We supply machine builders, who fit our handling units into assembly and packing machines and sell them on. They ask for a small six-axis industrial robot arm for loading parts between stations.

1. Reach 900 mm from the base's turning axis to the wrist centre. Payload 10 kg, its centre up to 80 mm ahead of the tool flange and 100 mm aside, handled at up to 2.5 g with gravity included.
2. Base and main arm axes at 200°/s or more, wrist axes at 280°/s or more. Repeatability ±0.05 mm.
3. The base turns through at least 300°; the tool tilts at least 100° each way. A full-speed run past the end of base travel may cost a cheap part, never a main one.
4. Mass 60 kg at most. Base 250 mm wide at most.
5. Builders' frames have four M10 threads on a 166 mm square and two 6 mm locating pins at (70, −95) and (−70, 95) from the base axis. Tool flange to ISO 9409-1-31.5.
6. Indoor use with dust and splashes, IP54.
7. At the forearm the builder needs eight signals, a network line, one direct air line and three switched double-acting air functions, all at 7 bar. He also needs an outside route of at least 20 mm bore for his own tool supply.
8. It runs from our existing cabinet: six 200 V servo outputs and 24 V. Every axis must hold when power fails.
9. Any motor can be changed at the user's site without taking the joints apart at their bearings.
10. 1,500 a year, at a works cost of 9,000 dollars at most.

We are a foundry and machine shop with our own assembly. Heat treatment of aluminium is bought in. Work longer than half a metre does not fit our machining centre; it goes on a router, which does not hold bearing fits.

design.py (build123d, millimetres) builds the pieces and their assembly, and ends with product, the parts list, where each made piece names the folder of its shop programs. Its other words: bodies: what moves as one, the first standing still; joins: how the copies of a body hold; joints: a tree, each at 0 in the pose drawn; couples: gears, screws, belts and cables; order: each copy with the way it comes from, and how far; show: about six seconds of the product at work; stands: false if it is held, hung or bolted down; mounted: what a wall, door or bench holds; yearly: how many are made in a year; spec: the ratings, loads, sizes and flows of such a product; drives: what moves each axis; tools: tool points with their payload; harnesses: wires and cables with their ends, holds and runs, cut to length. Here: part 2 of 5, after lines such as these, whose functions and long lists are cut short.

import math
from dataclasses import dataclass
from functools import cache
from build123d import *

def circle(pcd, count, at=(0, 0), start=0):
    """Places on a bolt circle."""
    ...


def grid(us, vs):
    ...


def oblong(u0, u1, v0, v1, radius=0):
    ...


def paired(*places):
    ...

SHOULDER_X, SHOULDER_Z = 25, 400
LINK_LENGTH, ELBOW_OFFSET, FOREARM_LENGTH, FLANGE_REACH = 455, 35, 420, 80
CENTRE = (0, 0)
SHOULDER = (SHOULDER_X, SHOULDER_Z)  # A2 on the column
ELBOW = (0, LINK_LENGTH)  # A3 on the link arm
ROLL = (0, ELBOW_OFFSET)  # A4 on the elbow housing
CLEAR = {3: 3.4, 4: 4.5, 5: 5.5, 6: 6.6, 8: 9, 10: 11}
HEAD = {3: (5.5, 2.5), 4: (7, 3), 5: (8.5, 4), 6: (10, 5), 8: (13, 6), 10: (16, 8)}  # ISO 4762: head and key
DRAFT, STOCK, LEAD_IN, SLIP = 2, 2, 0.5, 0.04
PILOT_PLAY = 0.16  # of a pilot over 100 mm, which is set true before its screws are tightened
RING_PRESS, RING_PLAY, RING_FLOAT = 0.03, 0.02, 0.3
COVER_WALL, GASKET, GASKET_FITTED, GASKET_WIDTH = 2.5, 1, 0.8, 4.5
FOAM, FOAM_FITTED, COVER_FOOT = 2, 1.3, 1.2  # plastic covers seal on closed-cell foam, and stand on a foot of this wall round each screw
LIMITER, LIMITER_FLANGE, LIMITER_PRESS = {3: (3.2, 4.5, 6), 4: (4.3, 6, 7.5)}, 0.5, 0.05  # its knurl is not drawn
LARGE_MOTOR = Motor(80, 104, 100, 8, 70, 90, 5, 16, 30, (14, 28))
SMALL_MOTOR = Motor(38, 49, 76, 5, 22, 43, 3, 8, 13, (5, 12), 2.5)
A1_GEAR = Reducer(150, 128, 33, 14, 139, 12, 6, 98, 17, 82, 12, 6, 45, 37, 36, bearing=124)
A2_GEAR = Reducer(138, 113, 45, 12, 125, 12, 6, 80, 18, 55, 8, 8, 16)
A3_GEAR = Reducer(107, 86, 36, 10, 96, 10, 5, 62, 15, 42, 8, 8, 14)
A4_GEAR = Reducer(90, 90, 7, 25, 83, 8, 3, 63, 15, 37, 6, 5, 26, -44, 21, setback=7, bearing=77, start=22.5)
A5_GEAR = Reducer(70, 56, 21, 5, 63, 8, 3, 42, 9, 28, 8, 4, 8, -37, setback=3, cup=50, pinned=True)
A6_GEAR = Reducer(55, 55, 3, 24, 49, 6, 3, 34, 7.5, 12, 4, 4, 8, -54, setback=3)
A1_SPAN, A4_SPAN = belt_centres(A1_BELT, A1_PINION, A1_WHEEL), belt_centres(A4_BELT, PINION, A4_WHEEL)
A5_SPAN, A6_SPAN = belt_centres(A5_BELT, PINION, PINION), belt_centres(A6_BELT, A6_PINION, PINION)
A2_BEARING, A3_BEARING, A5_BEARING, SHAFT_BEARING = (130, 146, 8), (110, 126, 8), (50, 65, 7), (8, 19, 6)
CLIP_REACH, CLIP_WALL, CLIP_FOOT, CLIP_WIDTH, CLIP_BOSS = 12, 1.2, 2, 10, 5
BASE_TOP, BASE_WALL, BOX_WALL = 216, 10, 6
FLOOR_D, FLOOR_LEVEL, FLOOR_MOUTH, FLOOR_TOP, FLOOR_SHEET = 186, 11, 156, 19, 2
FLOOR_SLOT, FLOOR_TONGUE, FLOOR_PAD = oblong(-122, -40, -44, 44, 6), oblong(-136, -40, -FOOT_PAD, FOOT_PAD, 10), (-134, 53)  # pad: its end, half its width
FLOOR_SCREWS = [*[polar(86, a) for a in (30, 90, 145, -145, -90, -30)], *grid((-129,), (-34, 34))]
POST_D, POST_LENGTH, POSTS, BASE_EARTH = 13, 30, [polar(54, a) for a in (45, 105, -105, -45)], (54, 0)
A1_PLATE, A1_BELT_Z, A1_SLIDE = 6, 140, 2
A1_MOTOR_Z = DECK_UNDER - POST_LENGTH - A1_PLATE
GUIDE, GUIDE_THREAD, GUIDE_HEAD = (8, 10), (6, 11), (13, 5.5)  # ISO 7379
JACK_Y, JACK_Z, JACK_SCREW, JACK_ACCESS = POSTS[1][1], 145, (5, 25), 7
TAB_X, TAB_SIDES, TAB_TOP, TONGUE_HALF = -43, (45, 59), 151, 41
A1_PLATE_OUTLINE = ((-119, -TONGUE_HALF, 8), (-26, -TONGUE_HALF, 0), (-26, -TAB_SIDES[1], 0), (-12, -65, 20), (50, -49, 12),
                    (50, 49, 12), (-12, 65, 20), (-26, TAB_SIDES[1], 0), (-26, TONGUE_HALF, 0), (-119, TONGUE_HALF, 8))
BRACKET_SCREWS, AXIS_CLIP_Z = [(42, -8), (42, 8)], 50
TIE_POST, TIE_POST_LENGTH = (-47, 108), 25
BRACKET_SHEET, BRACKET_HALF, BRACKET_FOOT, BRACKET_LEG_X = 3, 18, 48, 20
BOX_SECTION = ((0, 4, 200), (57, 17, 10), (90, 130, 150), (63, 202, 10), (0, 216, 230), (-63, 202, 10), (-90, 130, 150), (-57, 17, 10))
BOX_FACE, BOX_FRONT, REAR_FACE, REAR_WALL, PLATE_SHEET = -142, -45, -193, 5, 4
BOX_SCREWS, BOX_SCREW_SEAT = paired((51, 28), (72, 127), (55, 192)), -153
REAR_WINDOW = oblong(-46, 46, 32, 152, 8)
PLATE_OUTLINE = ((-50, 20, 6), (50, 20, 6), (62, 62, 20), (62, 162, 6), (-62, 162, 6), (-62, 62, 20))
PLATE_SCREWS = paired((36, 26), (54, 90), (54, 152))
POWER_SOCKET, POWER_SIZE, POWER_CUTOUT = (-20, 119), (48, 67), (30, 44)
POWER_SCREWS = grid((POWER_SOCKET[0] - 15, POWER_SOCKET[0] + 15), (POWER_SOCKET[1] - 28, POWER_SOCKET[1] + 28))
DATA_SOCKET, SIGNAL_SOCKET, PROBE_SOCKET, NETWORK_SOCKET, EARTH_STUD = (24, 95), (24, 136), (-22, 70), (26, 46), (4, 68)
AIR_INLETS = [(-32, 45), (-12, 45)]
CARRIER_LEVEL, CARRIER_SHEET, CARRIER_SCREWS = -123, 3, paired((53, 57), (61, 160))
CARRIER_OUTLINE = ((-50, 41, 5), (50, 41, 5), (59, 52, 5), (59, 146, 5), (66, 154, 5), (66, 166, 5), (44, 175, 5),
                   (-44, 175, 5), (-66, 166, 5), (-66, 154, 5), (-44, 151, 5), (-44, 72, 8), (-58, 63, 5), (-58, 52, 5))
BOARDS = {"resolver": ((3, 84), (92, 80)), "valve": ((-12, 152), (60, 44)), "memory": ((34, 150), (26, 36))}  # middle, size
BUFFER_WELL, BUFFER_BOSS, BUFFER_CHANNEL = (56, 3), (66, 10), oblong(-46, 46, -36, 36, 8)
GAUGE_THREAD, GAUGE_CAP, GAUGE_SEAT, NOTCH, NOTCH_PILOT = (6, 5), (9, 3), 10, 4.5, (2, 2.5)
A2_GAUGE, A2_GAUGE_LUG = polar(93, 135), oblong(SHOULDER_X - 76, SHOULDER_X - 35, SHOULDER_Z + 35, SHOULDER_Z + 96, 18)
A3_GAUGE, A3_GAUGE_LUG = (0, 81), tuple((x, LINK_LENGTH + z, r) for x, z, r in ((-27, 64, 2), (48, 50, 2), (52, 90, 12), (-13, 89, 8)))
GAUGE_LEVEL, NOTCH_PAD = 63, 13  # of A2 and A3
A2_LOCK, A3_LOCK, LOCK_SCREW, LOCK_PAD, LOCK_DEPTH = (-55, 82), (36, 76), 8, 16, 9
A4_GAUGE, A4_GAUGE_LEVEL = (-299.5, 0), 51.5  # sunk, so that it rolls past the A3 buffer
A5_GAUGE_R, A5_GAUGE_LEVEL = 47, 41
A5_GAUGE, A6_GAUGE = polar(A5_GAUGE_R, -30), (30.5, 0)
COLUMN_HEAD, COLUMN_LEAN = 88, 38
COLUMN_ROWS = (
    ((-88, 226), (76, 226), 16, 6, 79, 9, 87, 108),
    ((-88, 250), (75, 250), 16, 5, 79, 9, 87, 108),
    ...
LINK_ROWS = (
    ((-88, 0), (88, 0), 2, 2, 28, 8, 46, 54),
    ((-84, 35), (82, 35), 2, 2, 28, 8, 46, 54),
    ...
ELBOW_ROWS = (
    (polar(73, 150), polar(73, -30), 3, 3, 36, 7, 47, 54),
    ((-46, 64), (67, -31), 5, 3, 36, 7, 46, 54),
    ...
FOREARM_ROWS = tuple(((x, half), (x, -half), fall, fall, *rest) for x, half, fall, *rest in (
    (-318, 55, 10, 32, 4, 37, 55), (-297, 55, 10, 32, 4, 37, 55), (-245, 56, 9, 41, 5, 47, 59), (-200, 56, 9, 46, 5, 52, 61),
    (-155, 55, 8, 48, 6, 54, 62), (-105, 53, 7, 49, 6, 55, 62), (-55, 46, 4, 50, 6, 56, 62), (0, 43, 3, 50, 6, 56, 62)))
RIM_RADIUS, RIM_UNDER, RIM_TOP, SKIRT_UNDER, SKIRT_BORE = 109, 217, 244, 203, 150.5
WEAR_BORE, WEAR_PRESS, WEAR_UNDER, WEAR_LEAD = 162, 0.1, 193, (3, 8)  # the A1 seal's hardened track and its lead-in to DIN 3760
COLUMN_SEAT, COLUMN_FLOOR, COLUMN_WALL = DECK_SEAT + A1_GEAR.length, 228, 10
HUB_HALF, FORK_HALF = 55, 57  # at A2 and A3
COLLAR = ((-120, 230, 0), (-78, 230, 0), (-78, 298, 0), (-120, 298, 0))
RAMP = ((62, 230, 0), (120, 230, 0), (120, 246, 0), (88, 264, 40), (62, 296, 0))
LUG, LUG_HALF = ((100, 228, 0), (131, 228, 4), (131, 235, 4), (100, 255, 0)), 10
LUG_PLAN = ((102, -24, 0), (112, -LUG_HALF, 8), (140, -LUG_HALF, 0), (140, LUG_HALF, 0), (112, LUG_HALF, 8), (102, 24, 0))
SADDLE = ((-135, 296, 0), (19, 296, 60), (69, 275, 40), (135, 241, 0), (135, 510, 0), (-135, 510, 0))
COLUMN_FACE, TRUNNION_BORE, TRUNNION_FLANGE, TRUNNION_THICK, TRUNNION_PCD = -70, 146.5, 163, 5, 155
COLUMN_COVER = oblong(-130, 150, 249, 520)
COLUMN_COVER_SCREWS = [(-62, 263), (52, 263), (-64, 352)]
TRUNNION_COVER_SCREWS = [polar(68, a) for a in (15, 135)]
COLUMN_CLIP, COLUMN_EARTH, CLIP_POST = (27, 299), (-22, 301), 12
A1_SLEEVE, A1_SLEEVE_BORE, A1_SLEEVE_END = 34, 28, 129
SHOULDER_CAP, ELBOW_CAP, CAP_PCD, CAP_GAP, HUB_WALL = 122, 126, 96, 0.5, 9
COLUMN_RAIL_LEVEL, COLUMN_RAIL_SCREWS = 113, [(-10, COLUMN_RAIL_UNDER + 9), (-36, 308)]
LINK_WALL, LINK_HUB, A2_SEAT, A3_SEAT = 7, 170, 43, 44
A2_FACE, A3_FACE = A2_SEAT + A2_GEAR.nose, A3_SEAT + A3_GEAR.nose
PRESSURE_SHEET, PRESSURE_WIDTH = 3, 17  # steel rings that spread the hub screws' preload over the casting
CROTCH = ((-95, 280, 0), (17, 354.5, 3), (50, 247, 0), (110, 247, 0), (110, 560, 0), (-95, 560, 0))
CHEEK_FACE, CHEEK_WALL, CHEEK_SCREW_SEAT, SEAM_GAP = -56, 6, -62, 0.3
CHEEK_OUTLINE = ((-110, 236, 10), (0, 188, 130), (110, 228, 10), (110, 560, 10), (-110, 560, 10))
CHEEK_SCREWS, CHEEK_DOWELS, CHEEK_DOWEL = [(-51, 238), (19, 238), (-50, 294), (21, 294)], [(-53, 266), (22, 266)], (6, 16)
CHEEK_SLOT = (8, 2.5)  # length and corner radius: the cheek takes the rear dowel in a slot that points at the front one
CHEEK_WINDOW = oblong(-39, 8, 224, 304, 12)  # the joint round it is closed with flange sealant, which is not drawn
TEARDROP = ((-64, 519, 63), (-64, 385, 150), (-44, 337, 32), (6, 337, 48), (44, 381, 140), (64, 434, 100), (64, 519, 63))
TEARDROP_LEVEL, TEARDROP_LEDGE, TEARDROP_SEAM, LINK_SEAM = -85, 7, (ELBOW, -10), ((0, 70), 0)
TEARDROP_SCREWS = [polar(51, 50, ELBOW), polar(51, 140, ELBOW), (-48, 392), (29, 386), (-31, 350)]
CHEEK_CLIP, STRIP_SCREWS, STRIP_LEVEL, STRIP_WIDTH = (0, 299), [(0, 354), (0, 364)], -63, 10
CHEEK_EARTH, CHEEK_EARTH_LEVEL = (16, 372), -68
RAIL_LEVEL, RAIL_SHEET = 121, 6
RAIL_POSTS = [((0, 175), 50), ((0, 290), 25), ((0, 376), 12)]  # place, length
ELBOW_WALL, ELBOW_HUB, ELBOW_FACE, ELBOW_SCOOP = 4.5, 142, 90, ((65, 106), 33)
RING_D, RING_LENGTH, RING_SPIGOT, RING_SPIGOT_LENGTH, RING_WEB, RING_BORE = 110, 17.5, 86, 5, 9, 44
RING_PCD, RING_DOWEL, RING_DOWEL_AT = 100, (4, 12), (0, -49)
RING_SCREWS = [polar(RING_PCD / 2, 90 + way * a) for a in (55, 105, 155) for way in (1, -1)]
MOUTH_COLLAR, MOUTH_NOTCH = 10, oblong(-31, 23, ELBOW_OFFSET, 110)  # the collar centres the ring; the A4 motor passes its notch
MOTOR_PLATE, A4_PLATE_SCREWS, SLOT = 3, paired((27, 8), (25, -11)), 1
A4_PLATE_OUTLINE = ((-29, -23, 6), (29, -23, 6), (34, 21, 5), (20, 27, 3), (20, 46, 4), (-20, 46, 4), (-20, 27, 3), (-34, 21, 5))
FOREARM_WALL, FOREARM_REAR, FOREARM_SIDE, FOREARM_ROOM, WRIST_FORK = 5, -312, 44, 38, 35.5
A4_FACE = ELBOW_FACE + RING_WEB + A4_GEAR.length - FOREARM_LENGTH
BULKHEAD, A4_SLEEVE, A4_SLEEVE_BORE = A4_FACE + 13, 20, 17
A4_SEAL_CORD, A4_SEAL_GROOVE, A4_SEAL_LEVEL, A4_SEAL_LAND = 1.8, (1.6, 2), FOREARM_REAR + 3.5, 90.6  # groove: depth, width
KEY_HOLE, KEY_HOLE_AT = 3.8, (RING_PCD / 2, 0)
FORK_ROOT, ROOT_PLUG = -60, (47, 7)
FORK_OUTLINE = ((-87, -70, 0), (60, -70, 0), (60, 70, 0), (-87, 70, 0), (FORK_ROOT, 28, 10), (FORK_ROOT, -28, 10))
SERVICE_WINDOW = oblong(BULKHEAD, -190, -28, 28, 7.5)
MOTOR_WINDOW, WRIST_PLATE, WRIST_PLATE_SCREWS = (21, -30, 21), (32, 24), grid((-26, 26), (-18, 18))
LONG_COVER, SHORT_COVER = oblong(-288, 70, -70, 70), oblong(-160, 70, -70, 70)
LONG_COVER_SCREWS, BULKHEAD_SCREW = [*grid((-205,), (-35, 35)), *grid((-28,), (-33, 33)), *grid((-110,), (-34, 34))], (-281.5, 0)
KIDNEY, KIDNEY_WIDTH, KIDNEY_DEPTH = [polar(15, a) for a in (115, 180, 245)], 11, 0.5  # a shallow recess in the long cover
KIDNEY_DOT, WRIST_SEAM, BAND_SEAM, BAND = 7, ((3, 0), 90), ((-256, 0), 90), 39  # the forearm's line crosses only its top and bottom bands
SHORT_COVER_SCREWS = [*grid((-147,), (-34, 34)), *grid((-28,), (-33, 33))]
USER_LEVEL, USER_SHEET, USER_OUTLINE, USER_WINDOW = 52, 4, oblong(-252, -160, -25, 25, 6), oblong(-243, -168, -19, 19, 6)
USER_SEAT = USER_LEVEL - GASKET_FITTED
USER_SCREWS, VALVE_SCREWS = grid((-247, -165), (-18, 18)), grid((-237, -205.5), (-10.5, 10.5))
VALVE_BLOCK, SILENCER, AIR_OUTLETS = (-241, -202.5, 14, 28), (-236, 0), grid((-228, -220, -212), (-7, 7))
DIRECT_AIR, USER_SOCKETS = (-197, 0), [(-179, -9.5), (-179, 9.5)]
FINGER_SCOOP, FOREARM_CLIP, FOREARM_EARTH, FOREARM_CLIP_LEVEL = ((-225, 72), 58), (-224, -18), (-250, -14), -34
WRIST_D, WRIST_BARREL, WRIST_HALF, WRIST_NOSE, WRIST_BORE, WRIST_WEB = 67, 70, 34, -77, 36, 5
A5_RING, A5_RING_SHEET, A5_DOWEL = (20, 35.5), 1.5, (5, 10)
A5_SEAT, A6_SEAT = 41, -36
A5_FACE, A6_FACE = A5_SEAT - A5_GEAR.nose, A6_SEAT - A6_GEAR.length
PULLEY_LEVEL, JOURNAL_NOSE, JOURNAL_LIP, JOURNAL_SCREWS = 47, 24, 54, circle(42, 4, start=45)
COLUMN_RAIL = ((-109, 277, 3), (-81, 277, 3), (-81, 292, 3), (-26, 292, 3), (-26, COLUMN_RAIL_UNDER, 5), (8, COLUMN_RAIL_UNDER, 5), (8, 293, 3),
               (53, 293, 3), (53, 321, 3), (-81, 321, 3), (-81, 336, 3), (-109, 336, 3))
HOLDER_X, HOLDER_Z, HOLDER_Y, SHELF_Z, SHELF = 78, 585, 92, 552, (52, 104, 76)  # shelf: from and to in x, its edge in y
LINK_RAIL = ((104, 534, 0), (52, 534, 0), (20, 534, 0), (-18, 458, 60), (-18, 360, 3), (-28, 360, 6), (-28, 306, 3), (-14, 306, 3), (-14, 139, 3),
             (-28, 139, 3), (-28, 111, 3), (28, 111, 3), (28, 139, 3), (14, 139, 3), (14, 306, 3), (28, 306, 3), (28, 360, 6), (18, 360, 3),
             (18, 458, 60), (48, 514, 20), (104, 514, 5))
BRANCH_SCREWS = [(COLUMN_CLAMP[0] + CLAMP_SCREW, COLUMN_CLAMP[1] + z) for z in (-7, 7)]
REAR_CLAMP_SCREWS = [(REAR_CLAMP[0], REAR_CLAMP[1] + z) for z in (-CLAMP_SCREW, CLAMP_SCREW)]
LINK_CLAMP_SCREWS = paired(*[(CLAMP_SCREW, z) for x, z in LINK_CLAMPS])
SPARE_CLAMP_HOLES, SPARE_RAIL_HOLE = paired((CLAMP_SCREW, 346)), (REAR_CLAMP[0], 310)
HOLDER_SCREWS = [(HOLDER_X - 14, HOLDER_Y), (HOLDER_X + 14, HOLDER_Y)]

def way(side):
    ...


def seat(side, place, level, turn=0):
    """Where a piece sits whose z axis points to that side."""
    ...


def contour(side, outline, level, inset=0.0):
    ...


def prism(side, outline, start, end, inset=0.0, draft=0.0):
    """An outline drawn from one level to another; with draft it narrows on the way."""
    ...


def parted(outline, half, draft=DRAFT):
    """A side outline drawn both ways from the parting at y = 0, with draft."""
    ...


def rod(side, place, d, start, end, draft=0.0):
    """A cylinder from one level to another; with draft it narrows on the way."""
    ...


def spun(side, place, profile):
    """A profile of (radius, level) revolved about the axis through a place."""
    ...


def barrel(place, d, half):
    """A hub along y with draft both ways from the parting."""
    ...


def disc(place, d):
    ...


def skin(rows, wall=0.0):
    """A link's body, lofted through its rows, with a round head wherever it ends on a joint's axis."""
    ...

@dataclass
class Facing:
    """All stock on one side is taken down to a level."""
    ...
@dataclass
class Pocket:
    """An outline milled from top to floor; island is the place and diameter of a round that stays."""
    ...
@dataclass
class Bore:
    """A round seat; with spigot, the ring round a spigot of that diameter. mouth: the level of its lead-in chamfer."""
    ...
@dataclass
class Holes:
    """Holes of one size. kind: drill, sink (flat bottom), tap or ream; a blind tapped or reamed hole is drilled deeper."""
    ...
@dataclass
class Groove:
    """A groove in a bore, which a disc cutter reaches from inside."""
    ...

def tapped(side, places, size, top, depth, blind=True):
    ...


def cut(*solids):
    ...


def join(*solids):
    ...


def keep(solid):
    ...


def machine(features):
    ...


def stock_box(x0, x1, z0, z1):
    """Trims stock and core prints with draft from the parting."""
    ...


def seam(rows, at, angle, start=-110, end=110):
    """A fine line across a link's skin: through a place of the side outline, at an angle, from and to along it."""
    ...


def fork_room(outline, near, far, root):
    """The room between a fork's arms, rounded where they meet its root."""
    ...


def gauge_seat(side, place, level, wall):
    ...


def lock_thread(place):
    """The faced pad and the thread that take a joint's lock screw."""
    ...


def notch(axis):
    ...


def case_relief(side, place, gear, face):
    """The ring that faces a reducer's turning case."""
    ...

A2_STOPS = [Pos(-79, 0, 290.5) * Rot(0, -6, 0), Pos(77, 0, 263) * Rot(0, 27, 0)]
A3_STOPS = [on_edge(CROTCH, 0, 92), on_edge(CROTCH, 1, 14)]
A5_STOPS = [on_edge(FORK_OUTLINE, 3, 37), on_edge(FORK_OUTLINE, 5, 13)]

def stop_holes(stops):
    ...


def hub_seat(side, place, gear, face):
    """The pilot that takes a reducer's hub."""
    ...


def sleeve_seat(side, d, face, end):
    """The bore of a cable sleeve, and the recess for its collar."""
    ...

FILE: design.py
def cap_seat(place, d, gear, face):
    """The recess of a round cover, with the bolt ring of the reducer's hub under it."""
    level = face + HUB_WALL
    return [Bore("+Y", place, d + 2 * CAP_GAP, level + 28, level),
            Holes("+Y", circle(gear.hub_pcd, gear.hub_count, place), CLEAR[gear.hub_screw], level, face),
            tapped("+Y", circle(CAP_PCD, 3, place, 90), 3, level, 8)]


A2_RELIEF, A3_RELIEF = case_relief("-Y", SHOULDER, A2_GEAR, A2_FACE), case_relief("-Y", ELBOW, A3_GEAR, A3_FACE)


@cache
def column_form():
    skirt = WEAR_BORE / 2 + STOCK
    with BuildPart() as lug:
        join(parted(LUG, 25))
        keep(prism("+Z", LUG_PLAN, RIM_UNDER, 260))
    with BuildPart() as drum:
        join(parted(COLLAR, 120), parted(RAMP, 120))
        keep(rod("+Z", CENTRE, 2 * RIM_RADIUS - 1, RIM_UNDER, 310))
    with BuildPart() as form:
        join(skin(COLUMN_ROWS), drum.part)
        cut(prism("-Y", oblong(-150, 150, 200, 520), COLUMN_FACE - STOCK, -130))
        cut(rod("+Y", SHOULDER, SHOULDER_CAP - 4, A2_FACE + HUB_WALL + STOCK, 125, -DRAFT))
        join(spun("+Z", CENTRE, [(0, 190), (skirt, 190), (skirt, RIM_UNDER - 5), (RIM_RADIUS, RIM_UNDER - STOCK), (RIM_RADIUS, RIM_TOP), (60, RIM_TOP + 4), (0, RIM_TOP + 4)]))
        join(lug.part, *[rod("+Y", p, 18, 100, COLUMN_RAIL_LEVEL + STOCK, 8) for p in COLUMN_RAIL_SCREWS])
        join(prism("+Y", A2_GAUGE_LUG, HUB_HALF, GAUGE_LEVEL + STOCK, 0, DRAFT))
        keep(stock_box(-150, 150, SKIRT_UNDER - 4, 520))
    return form.part


@cache
def column_core():
    with BuildPart() as fork:
        join(fork_room(SADDLE, -FORK_HALF, FORK_HALF, lambda p: p.Z < 300))
        join(*[place * room for place in A2_STOPS for room in (rod("+Z", CENTRE, BUFFER_WELL[0], 0, 20), prism("+Z", BUFFER_CHANNEL, BUFFER_WELL[1], 25))])
        keep(stock_box(-118, 125, 230, 502))
    with BuildPart() as chamber:
        join(rod("+Z", CENTRE, 2 * (RIM_RADIUS - COLUMN_WALL - 1), COLUMN_FLOOR, 300))
        keep(prism("+Z", oblong(-120, 92, -48, 48, 10), 200, 310))
    with BuildPart() as core:
        join(skin(COLUMN_ROWS, COLUMN_WALL))
        cut(prism("+Z", oblong(-150, 150, -150, 150), 200, COLUMN_FLOOR))
        join(chamber.part)
        cut(prism("+Y", SADDLE, -FORK_HALF - COLUMN_WALL, FORK_HALF + COLUMN_WALL, -COLUMN_WALL))
        cut(prism("-Y", oblong(-150, 150, RIM_TOP - 5, 255), COLUMN_FACE + COLUMN_WALL, -130))  # sill under the cover
        cut(rod("+Y", SHOULDER, A2_GEAR.pilot + 23, 50, 130))
        cut(rod("-Y", SHOULDER, TRUNNION_FLANGE + 7, -50, COLUMN_FACE - STOCK - 1))
        cut(*[rod("-Y", p, 22, -56, COLUMN_FACE - STOCK - 1) for p in (*COLUMN_COVER_SCREWS, COLUMN_CLIP, COLUMN_EARTH)])
        cut(*[rod("+Y", p, 16, 94, 120) for p in COLUMN_RAIL_SCREWS])
        cut(*[place * rod("+Z", CENTRE, BUFFER_BOSS[0], 0, -BUFFER_BOSS[1]) for place in A2_STOPS])
        join(fork.part, rod("+Y", SHOULDER, A2_GEAR.pilot + 7, 0, A2_RELIEF.floor - STOCK), rod("-Y", SHOULDER, TRUNNION_BORE - 2 * STOCK, -10, -76))
    return core.part


COLUMN_CUTS = [
    Facing("-Z", SKIRT_UNDER),
    Bore("-Z", CENTRE, 2 * RIM_RADIUS + 10, SKIRT_UNDER, RIM_UNDER, SKIRT_UNDER, WEAR_BORE + WEAR_PRESS),
    Bore("-Z", CENTRE, SKIRT_BORE, SKIRT_UNDER, COLUMN_SEAT - 4, SKIRT_UNDER),
    Bore("-Z", CENTRE, A1_GEAR.flange + PILOT_PLAY, COLUMN_SEAT - 4, COLUMN_SEAT),
    *sleeve_seat("-Z", A1_SLEEVE, COLUMN_SEAT, COLUMN_FLOOR + 1),
    tapped("-Z", A1_GEAR.bolts, A1_GEAR.screw, COLUMN_SEAT, COLUMN_FLOOR - COLUMN_SEAT, False),
    Pocket("-Y", oblong(-105, 125, RIM_TOP + 4.5, 500, 10), COLUMN_FACE - STOCK - 1, COLUMN_FACE),
    Bore("-Y", SHOULDER, TRUNNION_BORE, COLUMN_FACE, 1 - FORK_HALF, COLUMN_FACE),
    A2_RELIEF,
    hub_seat("-Y", SHOULDER, A2_GEAR, A2_FACE),
    tapped("-Y", circle(TRUNNION_PCD, 6, SHOULDER), 4, COLUMN_FACE, 9),
    tapped("-Y", [*COLUMN_COVER_SCREWS, COLUMN_CLIP, COLUMN_EARTH], 4, COLUMN_FACE, 9),
    *cap_seat(SHOULDER, SHOULDER_CAP, A2_GEAR, A2_FACE),
    Holes("+Y", COLUMN_RAIL_SCREWS, 16, COLUMN_RAIL_LEVEL + STOCK + 1, COLUMN_RAIL_LEVEL, "sink"),
    tapped("+Y", COLUMN_RAIL_SCREWS, 5, COLUMN_RAIL_LEVEL, 12),
    *gauge_seat("+Y", (SHOULDER_X + A2_GAUGE[0], SHOULDER_Z + A2_GAUGE[1]), GAUGE_LEVEL, GAUGE_LEVEL - FORK_HALF),
    Holes("+Y", [(SHOULDER_X + A2_LOCK[0], SHOULDER_Z + A2_LOCK[1])], 16, GAUGE_LEVEL + STOCK + 1, GAUGE_LEVEL, "sink"),
    Holes("+Y", [(SHOULDER_X + A2_LOCK[0], SHOULDER_Z + A2_LOCK[1])], CLEAR[LOCK_SCREW], GAUGE_LEVEL, FORK_HALF),
]


def make_column():
    with BuildPart() as column:
        join(column_form())
        cut(column_core())
        machine(COLUMN_CUTS)
        stop_holes(A2_STOPS)
        notch("A1")
    return column.part


def drive_bores(gear, level, bearing):
    """A hub's faces, the seat of its support bearing, and the pilot and bolt ring of its reducer."""
    return [Bore("-Y", CENTRE, gear.flange + 62, -HUB_HALF - STOCK - 1, -HUB_HALF),
            Bore("-Y", CENTRE, bearing[1] - RING_PRESS, -HUB_HALF, bearing[2] - HUB_HALF, -HUB_HALF),
            Bore("-Y", CENTRE, bearing[1] - 5, bearing[2] - HUB_HALF, 22 - HUB_HALF),
            Bore("-Y", CENTRE, gear.flange + 2, level - 12, level),
            Bore("-Y", CENTRE, gear.pilot, level, HUB_HALF + 0.2, level),
            Bore("+Y", CENTRE, gear.flange + 62, HUB_HALF + 6, HUB_HALF),
            tapped("+Y", gear.bolts, gear.screw, HUB_HALF, HUB_HALF - level, False)]


def drive_core(gear, level, bearing):
    """Leaves a hub's two flanges standing in its core, and adds the prints through them."""
    cut(rod("+Y", CENTRE, gear.flange + 14, level - STOCK, 70), rod("-Y", CENTRE, bearing[1] + 8, 15 - HUB_HALF, -70))
    join(rod("+Y", CENTRE, gear.pilot - 3, level - 8, 78, DRAFT), rod("-Y", CENTRE, bearing[1] - 8, 22 - HUB_HALF, -78, DRAFT))


@cache
def link_form():
    line = seam(LINK_ROWS, *LINK_SEAM)
    with BuildPart() as form:
        join(skin(LINK_ROWS))
        cut(line)
        join(barrel(CENTRE, LINK_HUB, HUB_HALF + STOCK))
        cut(prism("-Y", CHEEK_OUTLINE, CHEEK_FACE - STOCK, -120, STOCK, -DRAFT))
        cut(rod("+Y", ELBOW, ELBOW_CAP - 4, A3_FACE + HUB_WALL + STOCK, 125, -DRAFT))
        join(*[rod("+Y", p, 18, RAIL_LEVEL - length - 12, RAIL_LEVEL - length + STOCK, 8) for p, length in RAIL_POSTS])
        join(prism("+Y", A3_GAUGE_LUG, HUB_HALF, GAUGE_LEVEL, 0, DRAFT), rod("+Y", A2_GAUGE, NOTCH_PAD, 45, HUB_HALF + STOCK, DRAFT))
        join(rod("+Y", A2_LOCK, LOCK_PAD, 45, HUB_HALF + STOCK, DRAFT))
    return form.part


@cache
def link_core():
    with BuildPart() as fork:
        join(fork_room(CROTCH, -75, FORK_HALF, lambda p: p.Y > 0 and p.Z < 360 and p.X < 50))
        keep(stock_box(-90, 90, 240, LINK_LENGTH + 96))
    with BuildPart() as core:
        join(skin(LINK_ROWS, LINK_WALL))
        cut(prism("+Y", CROTCH, -130, FORK_HALF + LINK_WALL, -LINK_WALL))
        cut(prism("-Y", CHEEK_OUTLINE, CHEEK_FACE + LINK_WALL, -125, -LINK_WALL))
        cut(prism("-Y", oblong(-80, -42, 228, 312, 8), -38, -70), prism("-Y", oblong(11, 50, 228, 312, 8), -38, -70))  # bars for the cheek's screws
        cut(rod("+Y", ELBOW, A3_GEAR.pilot + 20, 50, 130))
        cut(rod("+Y", ELBOW, ELBOW_CAP + 18, A3_FACE - 3, 130))
        cut(*[rod("+Y", p, 16, RAIL_LEVEL - length - 20, 125) for p, length in RAIL_POSTS])
        cut(rod("+Y", A2_LOCK, 28, 35, 60))  # boss behind the lock screw's thread
        drive_core(A2_GEAR, A2_SEAT, A2_BEARING)
        join(prism("-Y", CHEEK_WINDOW, -40, -78, 0, DRAFT), fork.part, rod("+Y", ELBOW, A3_GEAR.pilot + 7, 0, A3_RELIEF.floor - STOCK))
    return core.part


LINK_CUTS = [
    Pocket("-Y", (*CHEEK_OUTLINE[:3], (110, 370, 10), (-110, 370, 10)), -85, CHEEK_FACE),
    tapped("-Y", CHEEK_SCREWS, 6, CHEEK_FACE, 12),
    Holes("-Y", CHEEK_DOWELS, 6, CHEEK_FACE, CHEEK_FACE + 11, "ream", True, unreamed=0),
    A3_RELIEF,
    hub_seat("-Y", ELBOW, A3_GEAR, A3_FACE),
    *drive_bores(A2_GEAR, A2_SEAT, A2_BEARING),
    *cap_seat(ELBOW, ELBOW_CAP, A3_GEAR, A3_FACE),
    *lock_thread(A2_LOCK),
    Holes("+Y", [(A3_LOCK[0], LINK_LENGTH + A3_LOCK[1])], CLEAR[LOCK_SCREW], GAUGE_LEVEL, FORK_HALF),
    *[Bore("+Y", p, 17, RAIL_LEVEL - length + STOCK + 1, RAIL_LEVEL - length) for p, length in RAIL_POSTS],
    *[tapped("+Y", [p], 6, RAIL_LEVEL - length, 12) for p, length in RAIL_POSTS],
    tapped("+Y", [(A3_GAUGE[0], LINK_LENGTH + A3_GAUGE[1])], GAUGE_THREAD[0], GAUGE_LEVEL, GAUGE_LEVEL - FORK_HALF, False),
]


def make_link_arm():
    with BuildPart() as link:
        join(link_form())
        cut(link_core())
        machine(LINK_CUTS)
        stop_holes(A3_STOPS)
        notch("A2")
    return link.part


JOURNAL_END = A3_BEARING[2] - HUB_HALF


@cache
def cheek_form():
    with BuildPart() as form:
        join(skin(LINK_ROWS))
        keep(prism("-Y", CHEEK_OUTLINE, CHEEK_FACE + STOCK, -120, -STOCK, DRAFT))
        cut(prism("-Y", TEARDROP, TEARDROP_LEVEL - STOCK, -120, STOCK, -DRAFT))
        join(rod("+Y", ELBOW, A3_BEARING[0] + 9, CHEEK_FACE, JOURNAL_END + STOCK, DRAFT))
    return form.part


@cache
def cheek_core():
    floor = CHEEK_FACE - CHEEK_WALL
    with BuildPart() as tunnel:
        join(prism("-Y", oblong(-39, 8, 280, 365, 4), floor, -120), prism("+Y", CHEEK_WINDOW, -100, -35, -2, DRAFT))
        keep(skin(LINK_ROWS, CHEEK_WALL))
        cut(prism("-Y", TEARDROP, TEARDROP_LEVEL + 3, -120, -5))
    with BuildPart() as core:
        join(prism("-Y", TEARDROP, floor, -112, TEARDROP_LEDGE - 1, DRAFT), tunnel.part)
        cut(*[rod("-Y", p, 10, floor + 1, -120, -DRAFT) for p in TEARDROP_SCREWS])
        cut(*[rod("-Y", p, 9, floor + 1, STRIP_LEVEL - STOCK) for p in STRIP_SCREWS], rod("-Y", CHEEK_EARTH, 12, floor + 1, CHEEK_EARTH_LEVEL - STOCK))
        join(rod("+Y", ELBOW, A3_BEARING[0] - 10, floor - 1, -25, DRAFT))
    return core.part


def dowel_slot(x, z):
    (length, radius), width = CHEEK_SLOT, CHEEK_DOWEL[0]
    return oblong(x - length / 2, x + length / 2, z - width / 2, z + width / 2, radius)


CHEEK_CUTS = [
    Facing("+Y", JOURNAL_END),
    Bore("+Y", ELBOW, 180, JOURNAL_END, -HUB_HALF - RING_FLOAT, JOURNAL_END, A3_BEARING[0] - RING_PLAY),
    Pocket("+Y", oblong(-95, 95, 180, 550, 10), JOURNAL_END, CHEEK_FACE, island=(ELBOW, A3_BEARING[0] + 5)),
    Pocket("+Y", ((-110, 160, 0), (110, 160, 0), (*CHEEK_OUTLINE[2][:2], 0), CHEEK_OUTLINE[1], (*CHEEK_OUTLINE[0][:2], 0)), CHEEK_FACE, -82, -SEAM_GAP),
    Bore("+Y", ELBOW, A3_BEARING[0] - 6, JOURNAL_END, CHEEK_FACE - CHEEK_WALL - 1),
    Holes("+Y", CHEEK_SCREWS, CLEAR[6], CHEEK_FACE, CHEEK_SCREW_SEAT),
    Holes("+Y", CHEEK_DOWELS[1:], 6, CHEEK_FACE, CHEEK_FACE - 7, "ream", True),
    Pocket("+Y", dowel_slot(*CHEEK_DOWELS[0]), CHEEK_FACE, CHEEK_FACE - 7),
    Pocket("-Y", TEARDROP, -112, TEARDROP_LEVEL, -CAP_GAP),
    Holes("-Y", CHEEK_SCREWS, 11, -92, CHEEK_SCREW_SEAT, "sink"),
    Holes("-Y", [CHEEK_EARTH], 13, CHEEK_EARTH_LEVEL - STOCK - 1, CHEEK_EARTH_LEVEL, "sink"),
    Holes("-Y", STRIP_SCREWS, 11, STRIP_LEVEL - STOCK - 1, STRIP_LEVEL, "sink"),
    tapped("-Y", TEARDROP_SCREWS, 3, TEARDROP_LEVEL, 8),
    tapped("-Y", [CHEEK_EARTH], 4, CHEEK_EARTH_LEVEL, 7.5),
    tapped("-Y", STRIP_SCREWS, 4, STRIP_LEVEL, CHEEK_FACE - STRIP_LEVEL, False),
]


def make_link_cheek():
    with BuildPart() as cheek:
        join(cheek_form())
        cut(cheek_core())
        machine(CHEEK_CUTS)
    return cheek.part


*ELBOW_SCREWS, ELBOW_DOWEL = [(y, z + ELBOW_OFFSET) for y, z in (*RING_SCREWS, RING_DOWEL_AT)]


@cache
def elbow_form():
    with BuildPart() as form:
        join(skin(ELBOW_ROWS), barrel(CENTRE, ELBOW_HUB, HUB_HALF + STOCK), rod("+Y", A3_GAUGE, NOTCH_PAD, 1, HUB_HALF + STOCK, 1.2))
        join(rod("+Y", A3_LOCK, LOCK_PAD, 1, HUB_HALF + STOCK, 1.2))
        cut(*[rod("+Y", *ELBOW_SCOOP, 0, end, -DRAFT) for end in (40, -40)])
        keep(stock_box(-100, ELBOW_FACE + 3.5, -100, 120))
    return form.part


@cache
def elbow_core():
    with BuildPart() as collar:
        join(rod("+X", ROLL, ELBOW_HUB, ELBOW_FACE - MOUTH_COLLAR, 110))
        cut(prism("+X", MOUTH_NOTCH, 0, 120))
    with BuildPart() as core:
        join(skin(ELBOW_ROWS, ELBOW_WALL))
        cut(collar.part)
        cut(rod("+Y", ELBOW_SCOOP[0], ELBOW_SCOOP[1] + 2 * ELBOW_WALL - 1, -40, 40))
        cut(*[rod("+X", p, 15, ELBOW_FACE - 16, 110) for p in ELBOW_SCREWS])
        drive_core(A3_GEAR, A3_SEAT, A3_BEARING)
        join(rod("+X", ROLL, RING_SPIGOT - 2 * STOCK, ELBOW_FACE - MOUTH_COLLAR - 1, 125))
        keep(stock_box(-100, 120, -100, 120))
    return core.part


ELBOW_CUTS = [
    Bore("+Y", A3_GAUGE, 17, HUB_HALF + STOCK + 1, HUB_HALF),
    *lock_thread(A3_LOCK),
    *drive_bores(A3_GEAR, A3_SEAT, A3_BEARING),
    Facing("+X", ELBOW_FACE),
    Bore("+X", ROLL, RING_SPIGOT, ELBOW_FACE, ELBOW_FACE - 17, ELBOW_FACE),
    tapped("+X", ELBOW_SCREWS, 4, ELBOW_FACE, 10),
    Holes("+X", [ELBOW_DOWEL], RING_DOWEL[0], ELBOW_FACE, ELBOW_FACE - RING_DOWEL[1] / 2, "ream", True),
]


def make_elbow_housing():
    with BuildPart() as elbow:
        join(elbow_form())
        cut(elbow_core())
        machine(ELBOW_CUTS)
        notch("A3")
    return elbow.part


def motor_window(span):
    half, below, above = MOTOR_WINDOW
    return oblong(-span - half, -span + half, below, above, 6)


def plate_screws(span):
    return [(x - span, z) for x, z in WRIST_PLATE_SCREWS]

@cache
def forearm_form():
    lines = [seam(FOREARM_ROWS, *BAND_SEAM, *ends) for ends in ((BAND, 70), (-70, -BAND))]
    with BuildPart() as form:
        join(skin(FOREARM_ROWS))
        cut(*lines)
        cut(prism("+Y", LONG_COVER, FOREARM_SIDE + STOCK, 70, STOCK, -DRAFT), prism("-Y", SHORT_COVER, -FOREARM_SIDE - STOCK, -70, STOCK, -DRAFT))
        join(rod("+Y", A5_GAUGE, 14, WRIST_HALF, A5_GAUGE_LEVEL + STOCK, DRAFT))
        keep(stock_box(FOREARM_REAR - 3.5, 80, -80, 80))
    return form.part


@cache
def forearm_core():
    with BuildPart() as core:
        join(skin(FOREARM_ROWS, FOREARM_WALL))
        keep(prism("+Z", oblong(BULKHEAD + STOCK, 0, -FOREARM_ROOM, FOREARM_ROOM, 4), -70, 70))
        cut(prism("+Y", FORK_OUTLINE, -60, 60, -9))
        cut(prism("+Z", USER_OUTLINE, USER_LEVEL - 8, 70, -4))
        cut(rod("-Y", FINGER_SCOOP[0], FINGER_SCOOP[1] + 10, -22, -60))
        cut(*[rod("+Y", p, 13, -50, FOREARM_CLIP_LEVEL + STOCK, DRAFT) for p in (FOREARM_CLIP, FOREARM_EARTH)])
        join(prism("+Y", SERVICE_WINDOW, 30, 66, STOCK + 1, DRAFT), prism("+Y", motor_window(A5_SPAN), 30, 66, STOCK, DRAFT),
             prism("-Y", motor_window(A6_SPAN), -30, -66, STOCK, DRAFT), rod("+X", CENTRE, ROOT_PLUG[0] - 5, -90, -40),
             fork_room(FORK_OUTLINE, -WRIST_FORK, WRIST_FORK, lambda p: p.X < FORK_ROOT + 1))
        join(spun("-X", CENTRE, [(0, -345), (43, -345), (43, A4_FACE - 7), (41, A4_FACE - 5), (8, A4_FACE - 5), (8, -260), (0, -260)]))
        keep(stock_box(-340, 59, -66, 66))
    return core.part


FOREARM_CUTS = [
    Pocket("+Y", LONG_COVER, 66, FOREARM_SIDE, -CAP_GAP),
    Bore("+Y", CENTRE, A5_GEAR.flange + 1, FOREARM_SIDE, A5_SEAT),
    Pocket("+Y", SERVICE_WINDOW, FOREARM_SIDE, 30),
    Pocket("+Y", oblong(BULKHEAD, BULKHEAD + 18, -28, 28, 7.5), 30, -25),
    Pocket("+Y", motor_window(A5_SPAN), FOREARM_SIDE, FOREARM_ROOM - 1),
    Holes("+Y", [FOREARM_CLIP, FOREARM_EARTH], 13, FOREARM_CLIP_LEVEL + STOCK + 1, FOREARM_CLIP_LEVEL, "sink"),
    tapped("+Y", [FOREARM_CLIP, FOREARM_EARTH], 4, FOREARM_CLIP_LEVEL, 9),
    tapped("+Y", A5_GEAR.bolts, A5_GEAR.screw, A5_SEAT, A5_SEAT - WRIST_FORK, False),
    tapped("+Y", LONG_COVER_SCREWS + plate_screws(A5_SPAN), 3, FOREARM_SIDE, FOREARM_SIDE - WRIST_FORK, False),
    tapped("+Y", [BULKHEAD_SCREW], 3, FOREARM_SIDE, 8),
    *gauge_seat("+Y", A5_GAUGE, A5_GAUGE_LEVEL, A5_GAUGE_LEVEL - WRIST_FORK),
    Pocket("-Y", SHORT_COVER, -64, -FOREARM_SIDE, -CAP_GAP),
    Bore("-Y", CENTRE, A5_BEARING[1] - RING_PRESS, -FOREARM_SIDE, A5_BEARING[2] - FOREARM_SIDE, -FOREARM_SIDE),
    Bore("-Y", CENTRE, A5_BEARING[1] - 4, A5_BEARING[2] - FOREARM_SIDE, 1 - WRIST_FORK),
    Bore("-Y", CENTRE, A5_GEAR.pilot, WRIST_FORK - 1, A5_SEAT + 0.5),
    Bore("-Y", *FINGER_SCOOP, -52, -29),
    Pocket("-Y", motor_window(A6_SPAN), -FOREARM_SIDE, 1 - FOREARM_ROOM),
    tapped("-Y", SHORT_COVER_SCREWS + plate_screws(A6_SPAN), 3, -FOREARM_SIDE, FOREARM_SIDE - WRIST_FORK, False),
    Facing("-X", FOREARM_REAR),
    Bore("-X", CENTRE, A4_SEAL_LAND, FOREARM_REAR, A4_FACE - 3, FOREARM_REAR),
    Groove("-X", CENTRE, A4_GEAR.flange + 2 * A4_SEAL_GROOVE[0], A4_SEAL_LEVEL - A4_SEAL_GROOVE[1] / 2, A4_SEAL_LEVEL + A4_SEAL_GROOVE[1] / 2),
    Holes("-X", [KEY_HOLE_AT], KEY_HOLE, FOREARM_REAR, LONG_COVER[0][0]),
    hub_seat("-X", CENTRE, A4_GEAR, A4_FACE),
    *sleeve_seat("-X", A4_SLEEVE, A4_FACE, BULKHEAD + 1),
    Holes("-X", A4_GEAR.hub_bolts, CLEAR[A4_GEAR.hub_screw], A4_FACE, BULKHEAD),
    Pocket("+Z", USER_OUTLINE, 58, USER_SEAT, -CAP_GAP),
    Pocket("+Z", USER_WINDOW, USER_SEAT, USER_LEVEL - 9),
    tapped("+Z", USER_SCREWS, 3, USER_SEAT, 8 - GASKET_FITTED, False),
    *gauge_seat("+Z", A4_GAUGE, A4_GAUGE_LEVEL, A4_GAUGE_LEVEL - A4_GEAR.flange / 2),
    Holes("+X", [CENTRE], ROOT_PLUG[0], FORK_ROOT + 1, FORK_ROOT - ROOT_PLUG[1] - 4, "sink"),
]


def make_forearm():
    with BuildPart() as forearm:
        join(forearm_form())
        cut(forearm_core())
        machine(FOREARM_CUTS)
        stop_holes(A5_STOPS)
    return forearm.part


@cache
def wrist_form():
    with BuildPart() as form:
        join(barrel(CENTRE, WRIST_BARREL + 2, WRIST_HALF + STOCK), rod("-Z", CENTRE, WRIST_D, 0, WRIST_NOSE - 6))
        keep(stock_box(-60, 60, WRIST_NOSE - 3, 60))
    return form.part


@cache
def wrist_core():
    with BuildPart() as core:
        join(rod("-Y", CENTRE, WRIST_BORE - 3, A5_FACE - WRIST_WEB - STOCK, -52, 1.2), rod("-Z", CENTRE, 25, 0, -50),
             rod("-Z", CENTRE, A6_GEAR.flange - 2 * STOCK, A6_SEAT - STOCK, -110))
        keep(stock_box(-60, 60, -100, 60))
    return core.part


WRIST_CUTS = [
    Facing("+Y", WRIST_HALF),
    Bore("+Y", CENTRE, A5_GEAR.pilot + 2, WRIST_HALF, A5_FACE + A5_GEAR.setback - 1),
    hub_seat("+Y", CENTRE, A5_GEAR, A5_FACE),
    Holes("+Y", A5_GEAR.hub_bolts, CLEAR[A5_GEAR.hub_screw], A5_FACE, A5_FACE - WRIST_WEB),
    Holes("+Y", A5_GEAR.hub_dowels, A5_DOWEL[0], A5_FACE, A5_FACE - WRIST_WEB, "ream"),
    Facing("-Y", -WRIST_HALF),
    Bore("-Y", CENTRE, WRIST_BORE, -WRIST_HALF, A5_FACE - WRIST_WEB, -WRIST_HALF),
    tapped("-Y", JOURNAL_SCREWS, 3, -WRIST_HALF, 8),
    Facing("-Z", WRIST_NOSE),
    Bore("-Z", CENTRE, A6_GEAR.flange, WRIST_NOSE, A6_SEAT, WRIST_NOSE),
    Holes("-Z", [A6_GAUGE], 3, WRIST_NOSE, WRIST_NOSE + 5, "ream", True),
    tapped("-Z", A6_GEAR.bolts, A6_GEAR.screw, A6_SEAT, 6.8),
]


def make_wrist_body():
    with BuildPart() as wrist:
        join(wrist_form())
        cut(wrist_core())
        machine(WRIST_CUTS)
        notch("A5")
    return wrist.part


# ======== Moulded covers, cut from the links' skins, and their gaskets

@dataclass(frozen=True, eq=False)
class Cover:
    rows: tuple
    side: str
    outline: tuple
    level: float  # of its rim
    size: int  # of its screws
    bosses: list  # place, and the level that the boss stands on
    feet: list = ()  # places where a boss reaches through the gasket
    seam: tuple = ()  # the line across it: a place and an angle

    @property
    def far(self):
        return self.level + 55 * way(self.side)

    def screw_seats(self):
        return [seat(self.side, place, level + (COVER_WALL + LIMITER_FLANGE) * way(self.side)) for place, level in self.bosses]

    def limiters(self):
        """The name of each boss's compression limiter."""
        return [f"{'Long' if place in self.feet else 'Short'} limiter M{self.size}" for place, level in self.bosses]


def sealed_cover(rows, side, outline, face, size, places, line, more=()):
    level = face + FOAM_FITTED * way(side)
    return Cover(rows, side, outline, level, size, [*[(p, level) for p in places], *more], places, line)


def round_cover(rows, place, d, face):
    return Cover(rows, "+Y", disc(place, d), face + HUB_WALL, 3, [(p, face + HUB_WALL) for p in circle(CAP_PCD, 3, place, 90)])


COVERS = {
    "column": sealed_cover(COLUMN_ROWS, "-Y", COLUMN_COVER, COLUMN_FACE, 4, COLUMN_COVER_SCREWS, (SHOULDER, -COLUMN_LEAN),
                           [((SHOULDER_X + x, SHOULDER_Z + z), COLUMN_FACE - TRUNNION_THICK) for x, z in TRUNNION_COVER_SCREWS]),
    "teardrop": sealed_cover(LINK_ROWS, "-Y", TEARDROP, TEARDROP_LEVEL, 3, TEARDROP_SCREWS, TEARDROP_SEAM),
    "long": sealed_cover(FOREARM_ROWS, "+Y", LONG_COVER, FOREARM_SIDE, 3, [*LONG_COVER_SCREWS, BULKHEAD_SCREW], WRIST_SEAM),
    "short": sealed_cover(FOREARM_ROWS, "-Y", SHORT_COVER, -FOREARM_SIDE, 3, SHORT_COVER_SCREWS, WRIST_SEAM),
    "shoulder": round_cover(COLUMN_ROWS, SHOULDER, SHOULDER_CAP, A2_FACE),
    "elbow": round_cover(LINK_ROWS, ELBOW, ELBOW_CAP, A3_FACE),
}


def kidney():
    with BuildPart() as recess:
        with BuildSketch(Plane.XZ.offset(-FOREARM_SIDE)):
            SlotArc(Edge.make_three_point_arc(*KIDNEY), KIDNEY_WIDTH)
            pierce(KIDNEY[::2], KIDNEY_DOT)
        extrude(amount=25, dir=(0, 1, 0))
        cut(skin(FOREARM_ROWS, KIDNEY_DEPTH))
    return recess.part


def cover_feet(cover):
    return [rod(cover.side, p, LIMITER[cover.size][1] + 2 * COVER_FOOT, cover.level, cover.level - FOAM_FITTED * way(cover.side), DRAFT) for p in cover.feet]


@cache
def cover_outside(cover):
    """The cover's solid shape, with the wells for the screw heads."""
    recesses = [kidney()] if cover.outline is LONG_COVER else []
    recesses += [seam(cover.rows, *cover.seam)] if cover.seam else []
    with BuildPart() as outside:
        join(skin(cover.rows))
        keep(prism(cover.side, cover.outline, cover.level, cover.far, 0, DRAFT))
        cut(*[rod(cover.side, p, HEAD[cover.size][0] + 0.8, level + COVER_WALL * way(cover.side), cover.far, -1) for p, level in cover.bosses], *recesses)
    return outside.part


@cache
def cover_inside(cover):
    """The room under the cover, with the limiters' holes through its bosses."""
    out = way(cover.side)
    with BuildPart() as inside:
        join(skin(cover.rows, COVER_WALL))
        keep(prism(cover.side, cover.outline, cover.level - out, cover.far, COVER_WALL, DRAFT))
        for place, level in cover.bosses:
            foot = level - 2 * out * (level == cover.level)
            cut(rod(cover.side, place, HEAD[cover.size][0] + 4, foot, cover.far, -1))
            join(rod(cover.side, place, LIMITER[cover.size][1] - LIMITER_PRESS, level - 1.5 * out, level + COVER_WALL * out))
    return inside.part


def make_cover(name):
    with BuildPart() as cover:
        join(cover_outside(COVERS[name]), *cover_feet(COVERS[name]))
        cut(cover_inside(COVERS[name]))
    return cover.part


def make_column_cover():
    return make_cover("column")


def make_teardrop_cover():
    return make_cover("teardrop")


def make_long_cover():
    return make_cover("long")


def make_short_cover():
    return make_cover("short")


def make_shoulder_cap():
    return make_cover("shoulder")


def make_elbow_cap():
    return make_cover("elbow")


def rim_sketch(cover, inset):
    """The outline of a cover's rim, laid on the XY plane."""
    face = Face(contour(cover.side, cover.outline, cover.level, inset))
    if cover.outline is not TEARDROP:
        rows = cover.rows if not inset else tuple((*row[:4], row[4] + 0.6 * inset, row[5], row[6] + inset, row[7] + inset) for row in cover.rows)
        face = (skin(rows, inset) & face).faces()[0]
    return Plane.XZ.offset(-cover.level).to_local_coords(face)


def make_cover_gasket(name):
    cover = COVERS[name]
    outer, inner = rim_sketch(cover, 0), rim_sketch(cover, GASKET_WIDTH - 1.2 * (name == "column"))
    with BuildPart() as gasket:
        with BuildSketch():
            with BuildSketch(mode=Mode.PRIVATE) as opening:
                add(inner)
                with Locations(*[Vector(p) + (outer.outer_wire().closest_points(Vector(p))[0] - Vector(p)).normalized() * 8 for p in cover.feet]):
                    Circle(14, mode=Mode.SUBTRACT)
            add(outer)
            add(opening.sketch.faces().sort_by(SortBy.AREA)[-1], mode=Mode.SUBTRACT)
            with Locations(*cover.feet):
                Circle(LIMITER[cover.size][1] / 2 + COVER_FOOT, mode=Mode.SUBTRACT)
        extrude(amount=FOAM, dir=(0, 0, 1))
    return gasket.part


def make_column_gasket():
    return make_cover_gasket("column")


def make_teardrop_gasket():
    return make_cover_gasket("teardrop")


def make_long_gasket():
    return make_cover_gasket("long")


def make_short_gasket():
    return make_cover_gasket("short")


def plate_sketch(outline, inset=0.0):
    return Face(contour("+Z", outline, 0, inset))


def pierce(places, d):
    with Locations(*places):
        Circle(d / 2, mode=Mode.SUBTRACT)


def make_rear_gasket():
    with BuildPart() as gasket:
        with BuildSketch():
            add(plate_sketch(BOX_SECTION))
            add(plate_sketch(BOX_SECTION, BOX_WALL), mode=Mode.SUBTRACT)
            with Locations(*BOX_SCREWS):
                Circle(7)
            pierce(BOX_SCREWS, CLEAR[4])
        extrude(amount=GASKET)
    return gasket.part


def plate_gasket(outline, window, screws, size):
    with BuildPart() as gasket:
        with BuildSketch():
            add(plate_sketch(outline))
            add(plate_sketch(window), mode=Mode.SUBTRACT)
            pierce(screws, CLEAR[size])
        extrude(amount=GASKET)
    return gasket.part


def make_connector_gasket():
    return plate_gasket(PLATE_OUTLINE, REAR_WINDOW, PLATE_SCREWS, 4)


def floor_sketch():
    with BuildSketch() as sketch:
        Circle(FLOOR_D / 2 - CAP_GAP)
        add(plate_sketch(FLOOR_TONGUE, CAP_GAP))
        pierce(FLOOR_SCREWS, CLEAR[4])
    return sketch.sketch


def make_floor_gasket():
    with BuildPart() as gasket:
        with BuildSketch():
            add(floor_sketch())
            pierce([CENTRE], FLOOR_MOUTH + 2)
            add(plate_sketch(FLOOR_SLOT, -1), mode=Mode.SUBTRACT)
        extrude(amount=GASKET)
    return gasket.part


def make_user_gasket():
    return plate_gasket(USER_OUTLINE, USER_WINDOW, USER_SCREWS, 3)


def make_port_gasket():
    """Seals each of the valve block's ports against the user plate."""
    start, end, half, height = VALVE_BLOCK
    with BuildPart() as gasket:
        with BuildSketch():
            add(plate_sketch(oblong(start, end, -half, half, 1)))
            pierce([SILENCER, *AIR_OUTLETS], 3)
            pierce(VALVE_SCREWS, CLEAR[3])
        extrude(amount=GASKET)
    return gasket.part


# ======== Plates and brackets

def slots(places, size, angle=0):
    """Slots that let a motor shift to tension its belt."""
    with Locations(*places):
        SlotCenterToCenter(2 * SLOT, CLEAR[size], rotation=angle, mode=Mode.SUBTRACT)


def through(thickness, *groups):
    """Tapped holes through a plate: size and places."""
    return [tapped("+Z", places, size, thickness, thickness, False) for size, places in groups]


def motor_screws(motor, at=CENTRE):
    return circle(motor.pcd, 4, at, 45)


def board_holes(name):
    width, height = BOARDS[name][1]
    holes = grid((4 - width / 2, width / 2 - 4), (4 - height / 2, height / 2 - 4))
    return holes[::3] if name == "memory" else holes


BOARD_SCREWS = [(BOARDS[name][0][0] + y, BOARDS[name][0][1] + z) for name in BOARDS for y, z in ((-u, v) for u, v in board_holes(name))]


def make_floor_plate():
    with BuildPart() as plate:
        extrude(floor_sketch(), FLOOR_SHEET)
    return plate.part


CONNECTOR_PLATE_CUTS = through(PLATE_SHEET, (4, [*POWER_SCREWS, EARTH_STUD]), (10, AIR_INLETS), (12, [DATA_SOCKET, SIGNAL_SOCKET, PROBE_SOCKET]), (16, [NETWORK_SOCKET]))


def make_connector_plate():
    with BuildPart() as plate:
        with BuildSketch():
            add(plate_sketch(PLATE_OUTLINE))
            pierce(PLATE_SCREWS, CLEAR[4])
            with Locations(POWER_SOCKET):
                RectangleRounded(*POWER_CUTOUT, 2, mode=Mode.SUBTRACT)
        extrude(amount=PLATE_SHEET)
        machine(CONNECTOR_PLATE_CUTS)
    return plate.part


BOARD_CARRIER_CUTS = through(CARRIER_SHEET, (3, BOARD_SCREWS), (4, [TIE_POST]))


def make_board_carrier():
    with BuildPart() as carrier:
        with BuildSketch():
            add(plate_sketch(CARRIER_OUTLINE))
            with Locations((TIE_POST[0] + 3, TIE_POST[1])):
                SlotOverall(16, 10)
            pierce(CARRIER_SCREWS, CLEAR[4])
            pierce([(JACK_Y, JACK_Z)], JACK_ACCESS)
        extrude(amount=CARRIER_SHEET)
        machine(BOARD_CARRIER_CUTS)
    return carrier.part


TAB_FOOT, TAB_LEG = A1_PLATE_OUTLINE[1][0] - TAB_X, TAB_TOP - A1_MOTOR_Z
A1_MOTOR_PLATE_CUTS = [*through(A1_PLATE, (LARGE_MOTOR.screw, motor_screws(LARGE_MOTOR, (-A1_SPAN, 0))), (4, BRACKET_SCREWS)),
                       tapped("-X", paired((JACK_Y, JACK_Z - A1_MOTOR_Z)), JACK_SCREW[0], TAB_X, A1_PLATE, False)]


def make_a1_motor_plate():
    tab = [(TAB_X - u, v, radius) for u, v, radius in angle_section(A1_PLATE, TAB_FOOT, TAB_LEG)]
    with BuildPart() as plate:
        with BuildSketch():
            add(plate_sketch(A1_PLATE_OUTLINE))
            pierce([CENTRE], A1_SLEEVE + 4)
            pierce([(-A1_SPAN, 0)], LARGE_MOTOR.pilot + 0.4)
            with Locations(*POSTS):
                SlotCenterToCenter(2 * A1_SLIDE, GUIDE[0] + 0.2, mode=Mode.SUBTRACT)
        extrude(amount=A1_PLATE)
        join(*[prism("+Y", tab, hand * TAB_SIDES[0], hand * TAB_SIDES[1]) for hand in (1, -1)])
        machine(A1_MOTOR_PLATE_CUTS)
    return plate.part


A4_MOTOR_PLATE_CUTS = through(MOTOR_PLATE, (SMALL_MOTOR.screw, motor_screws(SMALL_MOTOR, (0, A4_SPAN))))


def make_a4_motor_plate():
    with BuildPart() as plate:
        with BuildSketch():
            add(plate_sketch(A4_PLATE_OUTLINE))
            with Locations((0, -A4_SLEEVE)):  # open below, so that the motor comes off past the harness
                SlotCenterToCenter(2 * A4_SLEEVE, A4_SLEEVE + 4, rotation=90, mode=Mode.SUBTRACT)
            pierce([(0, A4_SPAN)], SMALL_MOTOR.pilot + 0.4)
            slots(A4_PLATE_SCREWS, 4, 90)
        extrude(amount=MOTOR_PLATE)
        machine(A4_MOTOR_PLATE_CUTS)
    return plate.part


WRIST_MOTOR_PLATE_CUTS = through(MOTOR_PLATE, (SMALL_MOTOR.screw, motor_screws(SMALL_MOTOR)))


def make_wrist_motor_plate():
    with BuildPart() as plate:
        with BuildSketch():
            RectangleRounded(2 * WRIST_PLATE[0], 2 * WRIST_PLATE[1], 4)
            pierce([CENTRE], SMALL_MOTOR.pilot + 0.4)
            slots(WRIST_PLATE_SCREWS, 3)
        extrude(amount=MOTOR_PLATE)
        machine(WRIST_MOTOR_PLATE_CUTS)
    return plate.part


USER_PLATE_CUTS = through(USER_SHEET, (5, [SILENCER, *AIR_OUTLETS]), (10, [DIRECT_AIR]), (12, USER_SOCKETS))


def make_user_plate():
    with BuildPart() as plate:
        with BuildSketch():
            add(plate_sketch(USER_OUTLINE))
            pierce(USER_SCREWS + VALVE_SCREWS, CLEAR[3])
        extrude(amount=USER_SHEET)
        machine(USER_PLATE_CUTS)
    return plate.part


def pressure_ring(gear):
    with BuildPart() as ring:
        with BuildSketch():
            Circle((gear.hub_pcd + PRESSURE_WIDTH) / 2)
            pierce([CENTRE], gear.hub_pcd - PRESSURE_WIDTH)
            pierce(gear.hub_bolts, CLEAR[gear.hub_screw])
        extrude(amount=PRESSURE_SHEET)
    return ring.part


def make_a2_pressure_ring():
    return pressure_ring(A2_GEAR)


def make_a3_pressure_ring():
    return pressure_ring(A3_GEAR)


def make_a5_pressure_ring():
    """It also keeps the hub's dowels in."""
    with BuildPart() as ring:
        with BuildSketch():
            Circle(A5_RING[1] / 2)
            pierce([CENTRE], A5_RING[0])
            pierce(A5_GEAR.hub_bolts, A5_GEAR.hub_screw + 0.3)
        extrude(amount=A5_RING_SHEET)
    return ring.part


COLUMN_RAIL_CUTS = through(RAIL_SHEET, (4, BRANCH_SCREWS + REAR_CLAMP_SCREWS))


def make_column_rail():
    with BuildPart() as rail:
        with BuildSketch():
            add(plate_sketch(COLUMN_RAIL))
            pierce(COLUMN_RAIL_SCREWS, CLEAR[5])
            pierce([SPARE_RAIL_HOLE], CLEAR[8])
        extrude(amount=RAIL_SHEET)
        machine(COLUMN_RAIL_CUTS)
    return rail.part


def bend_radius(thickness):
    return {BRACKET_SHEET: 4, RAIL_SHEET: 10}[thickness]


def angle_section(thickness, foot, leg):
    """A right-angle bend, from its outer corner: the foot runs to -u, the leg to +v."""
    radius = bend_radius(thickness)
    return (-foot, 0, 0), (0, 0, radius + thickness), (0, leg, 0), (-thickness, leg, 0), (-thickness, thickness, radius), (-foot, thickness, 0)


LINK_RAIL_CUTS = through(RAIL_SHEET, (4, LINK_CLAMP_SCREWS + SPARE_CLAMP_HOLES))
SHELF_LEG = RAIL_LEVEL + RAIL_SHEET - SHELF[2]
SHELF_HOLES = [(x, RAIL_LEVEL + RAIL_SHEET - y) for x, y in HOLDER_SCREWS]


def make_link_rail():
    """Carries the conduit's clamps, and its end holder clear of the elbow's swing."""
    with BuildPart() as rail:
        with BuildSketch():
            add(plate_sketch(LINK_RAIL))
            pierce([p for p, length in RAIL_POSTS], CLEAR[6])
        extrude(amount=RAIL_SHEET)
        with BuildSketch(Plane.YZ.offset(SHELF[0])):
            with Locations((SHELF_Z, 0)):
                add(plate_sketch(angle_section(RAIL_SHEET, SHELF_Z - LINK_RAIL[0][1], SHELF_LEG)))
        extrude(amount=SHELF[1] - SHELF[0])
        machine([*LINK_RAIL_CUTS, Holes("+Y", SHELF_HOLES, CLEAR[4], SHELF_Z, SHELF_Z - RAIL_SHEET)])
    return rail.part


BRACKET_LEG = A1_MOTOR_Z - AXIS_CLIP_Z + 9
BRACKET_HOLES = [(BRACKET_LEG_X - x, y) for x, y in BRACKET_SCREWS]
BRACKET_CLIP = (-CLIP_REACH, A1_MOTOR_Z - AXIS_CLIP_Z)
CABLE_BRACKET_CUTS = [tapped("+X", [BRACKET_CLIP], 4, 0, BRACKET_SHEET, False)]


def make_cable_bracket():
    with BuildPart() as bracket:
        with BuildSketch(Plane.XZ):
            add(plate_sketch(angle_section(BRACKET_SHEET, BRACKET_FOOT - BRACKET_LEG_X, BRACKET_LEG)))
        extrude(amount=BRACKET_HALF, both=True)
        machine([Holes("+Z", BRACKET_HOLES, CLEAR[4], BRACKET_SHEET, 0), *CABLE_BRACKET_CUTS])
    return bracket.part


CLIP_STRIP_CUTS = through(BRACKET_SHEET, (4, [CHEEK_CLIP]))


def make_clip_strip():
    with BuildPart() as strip:
        with BuildSketch():
            SlotCenterPoint((Vector(CHEEK_CLIP) + Vector(STRIP_SCREWS[1])) / 2, CHEEK_CLIP, STRIP_WIDTH)
            pierce(STRIP_SCREWS, CLEAR[4])
        extrude(amount=BRACKET_SHEET)
        machine(CLIP_STRIP_CUTS)
    return strip.part
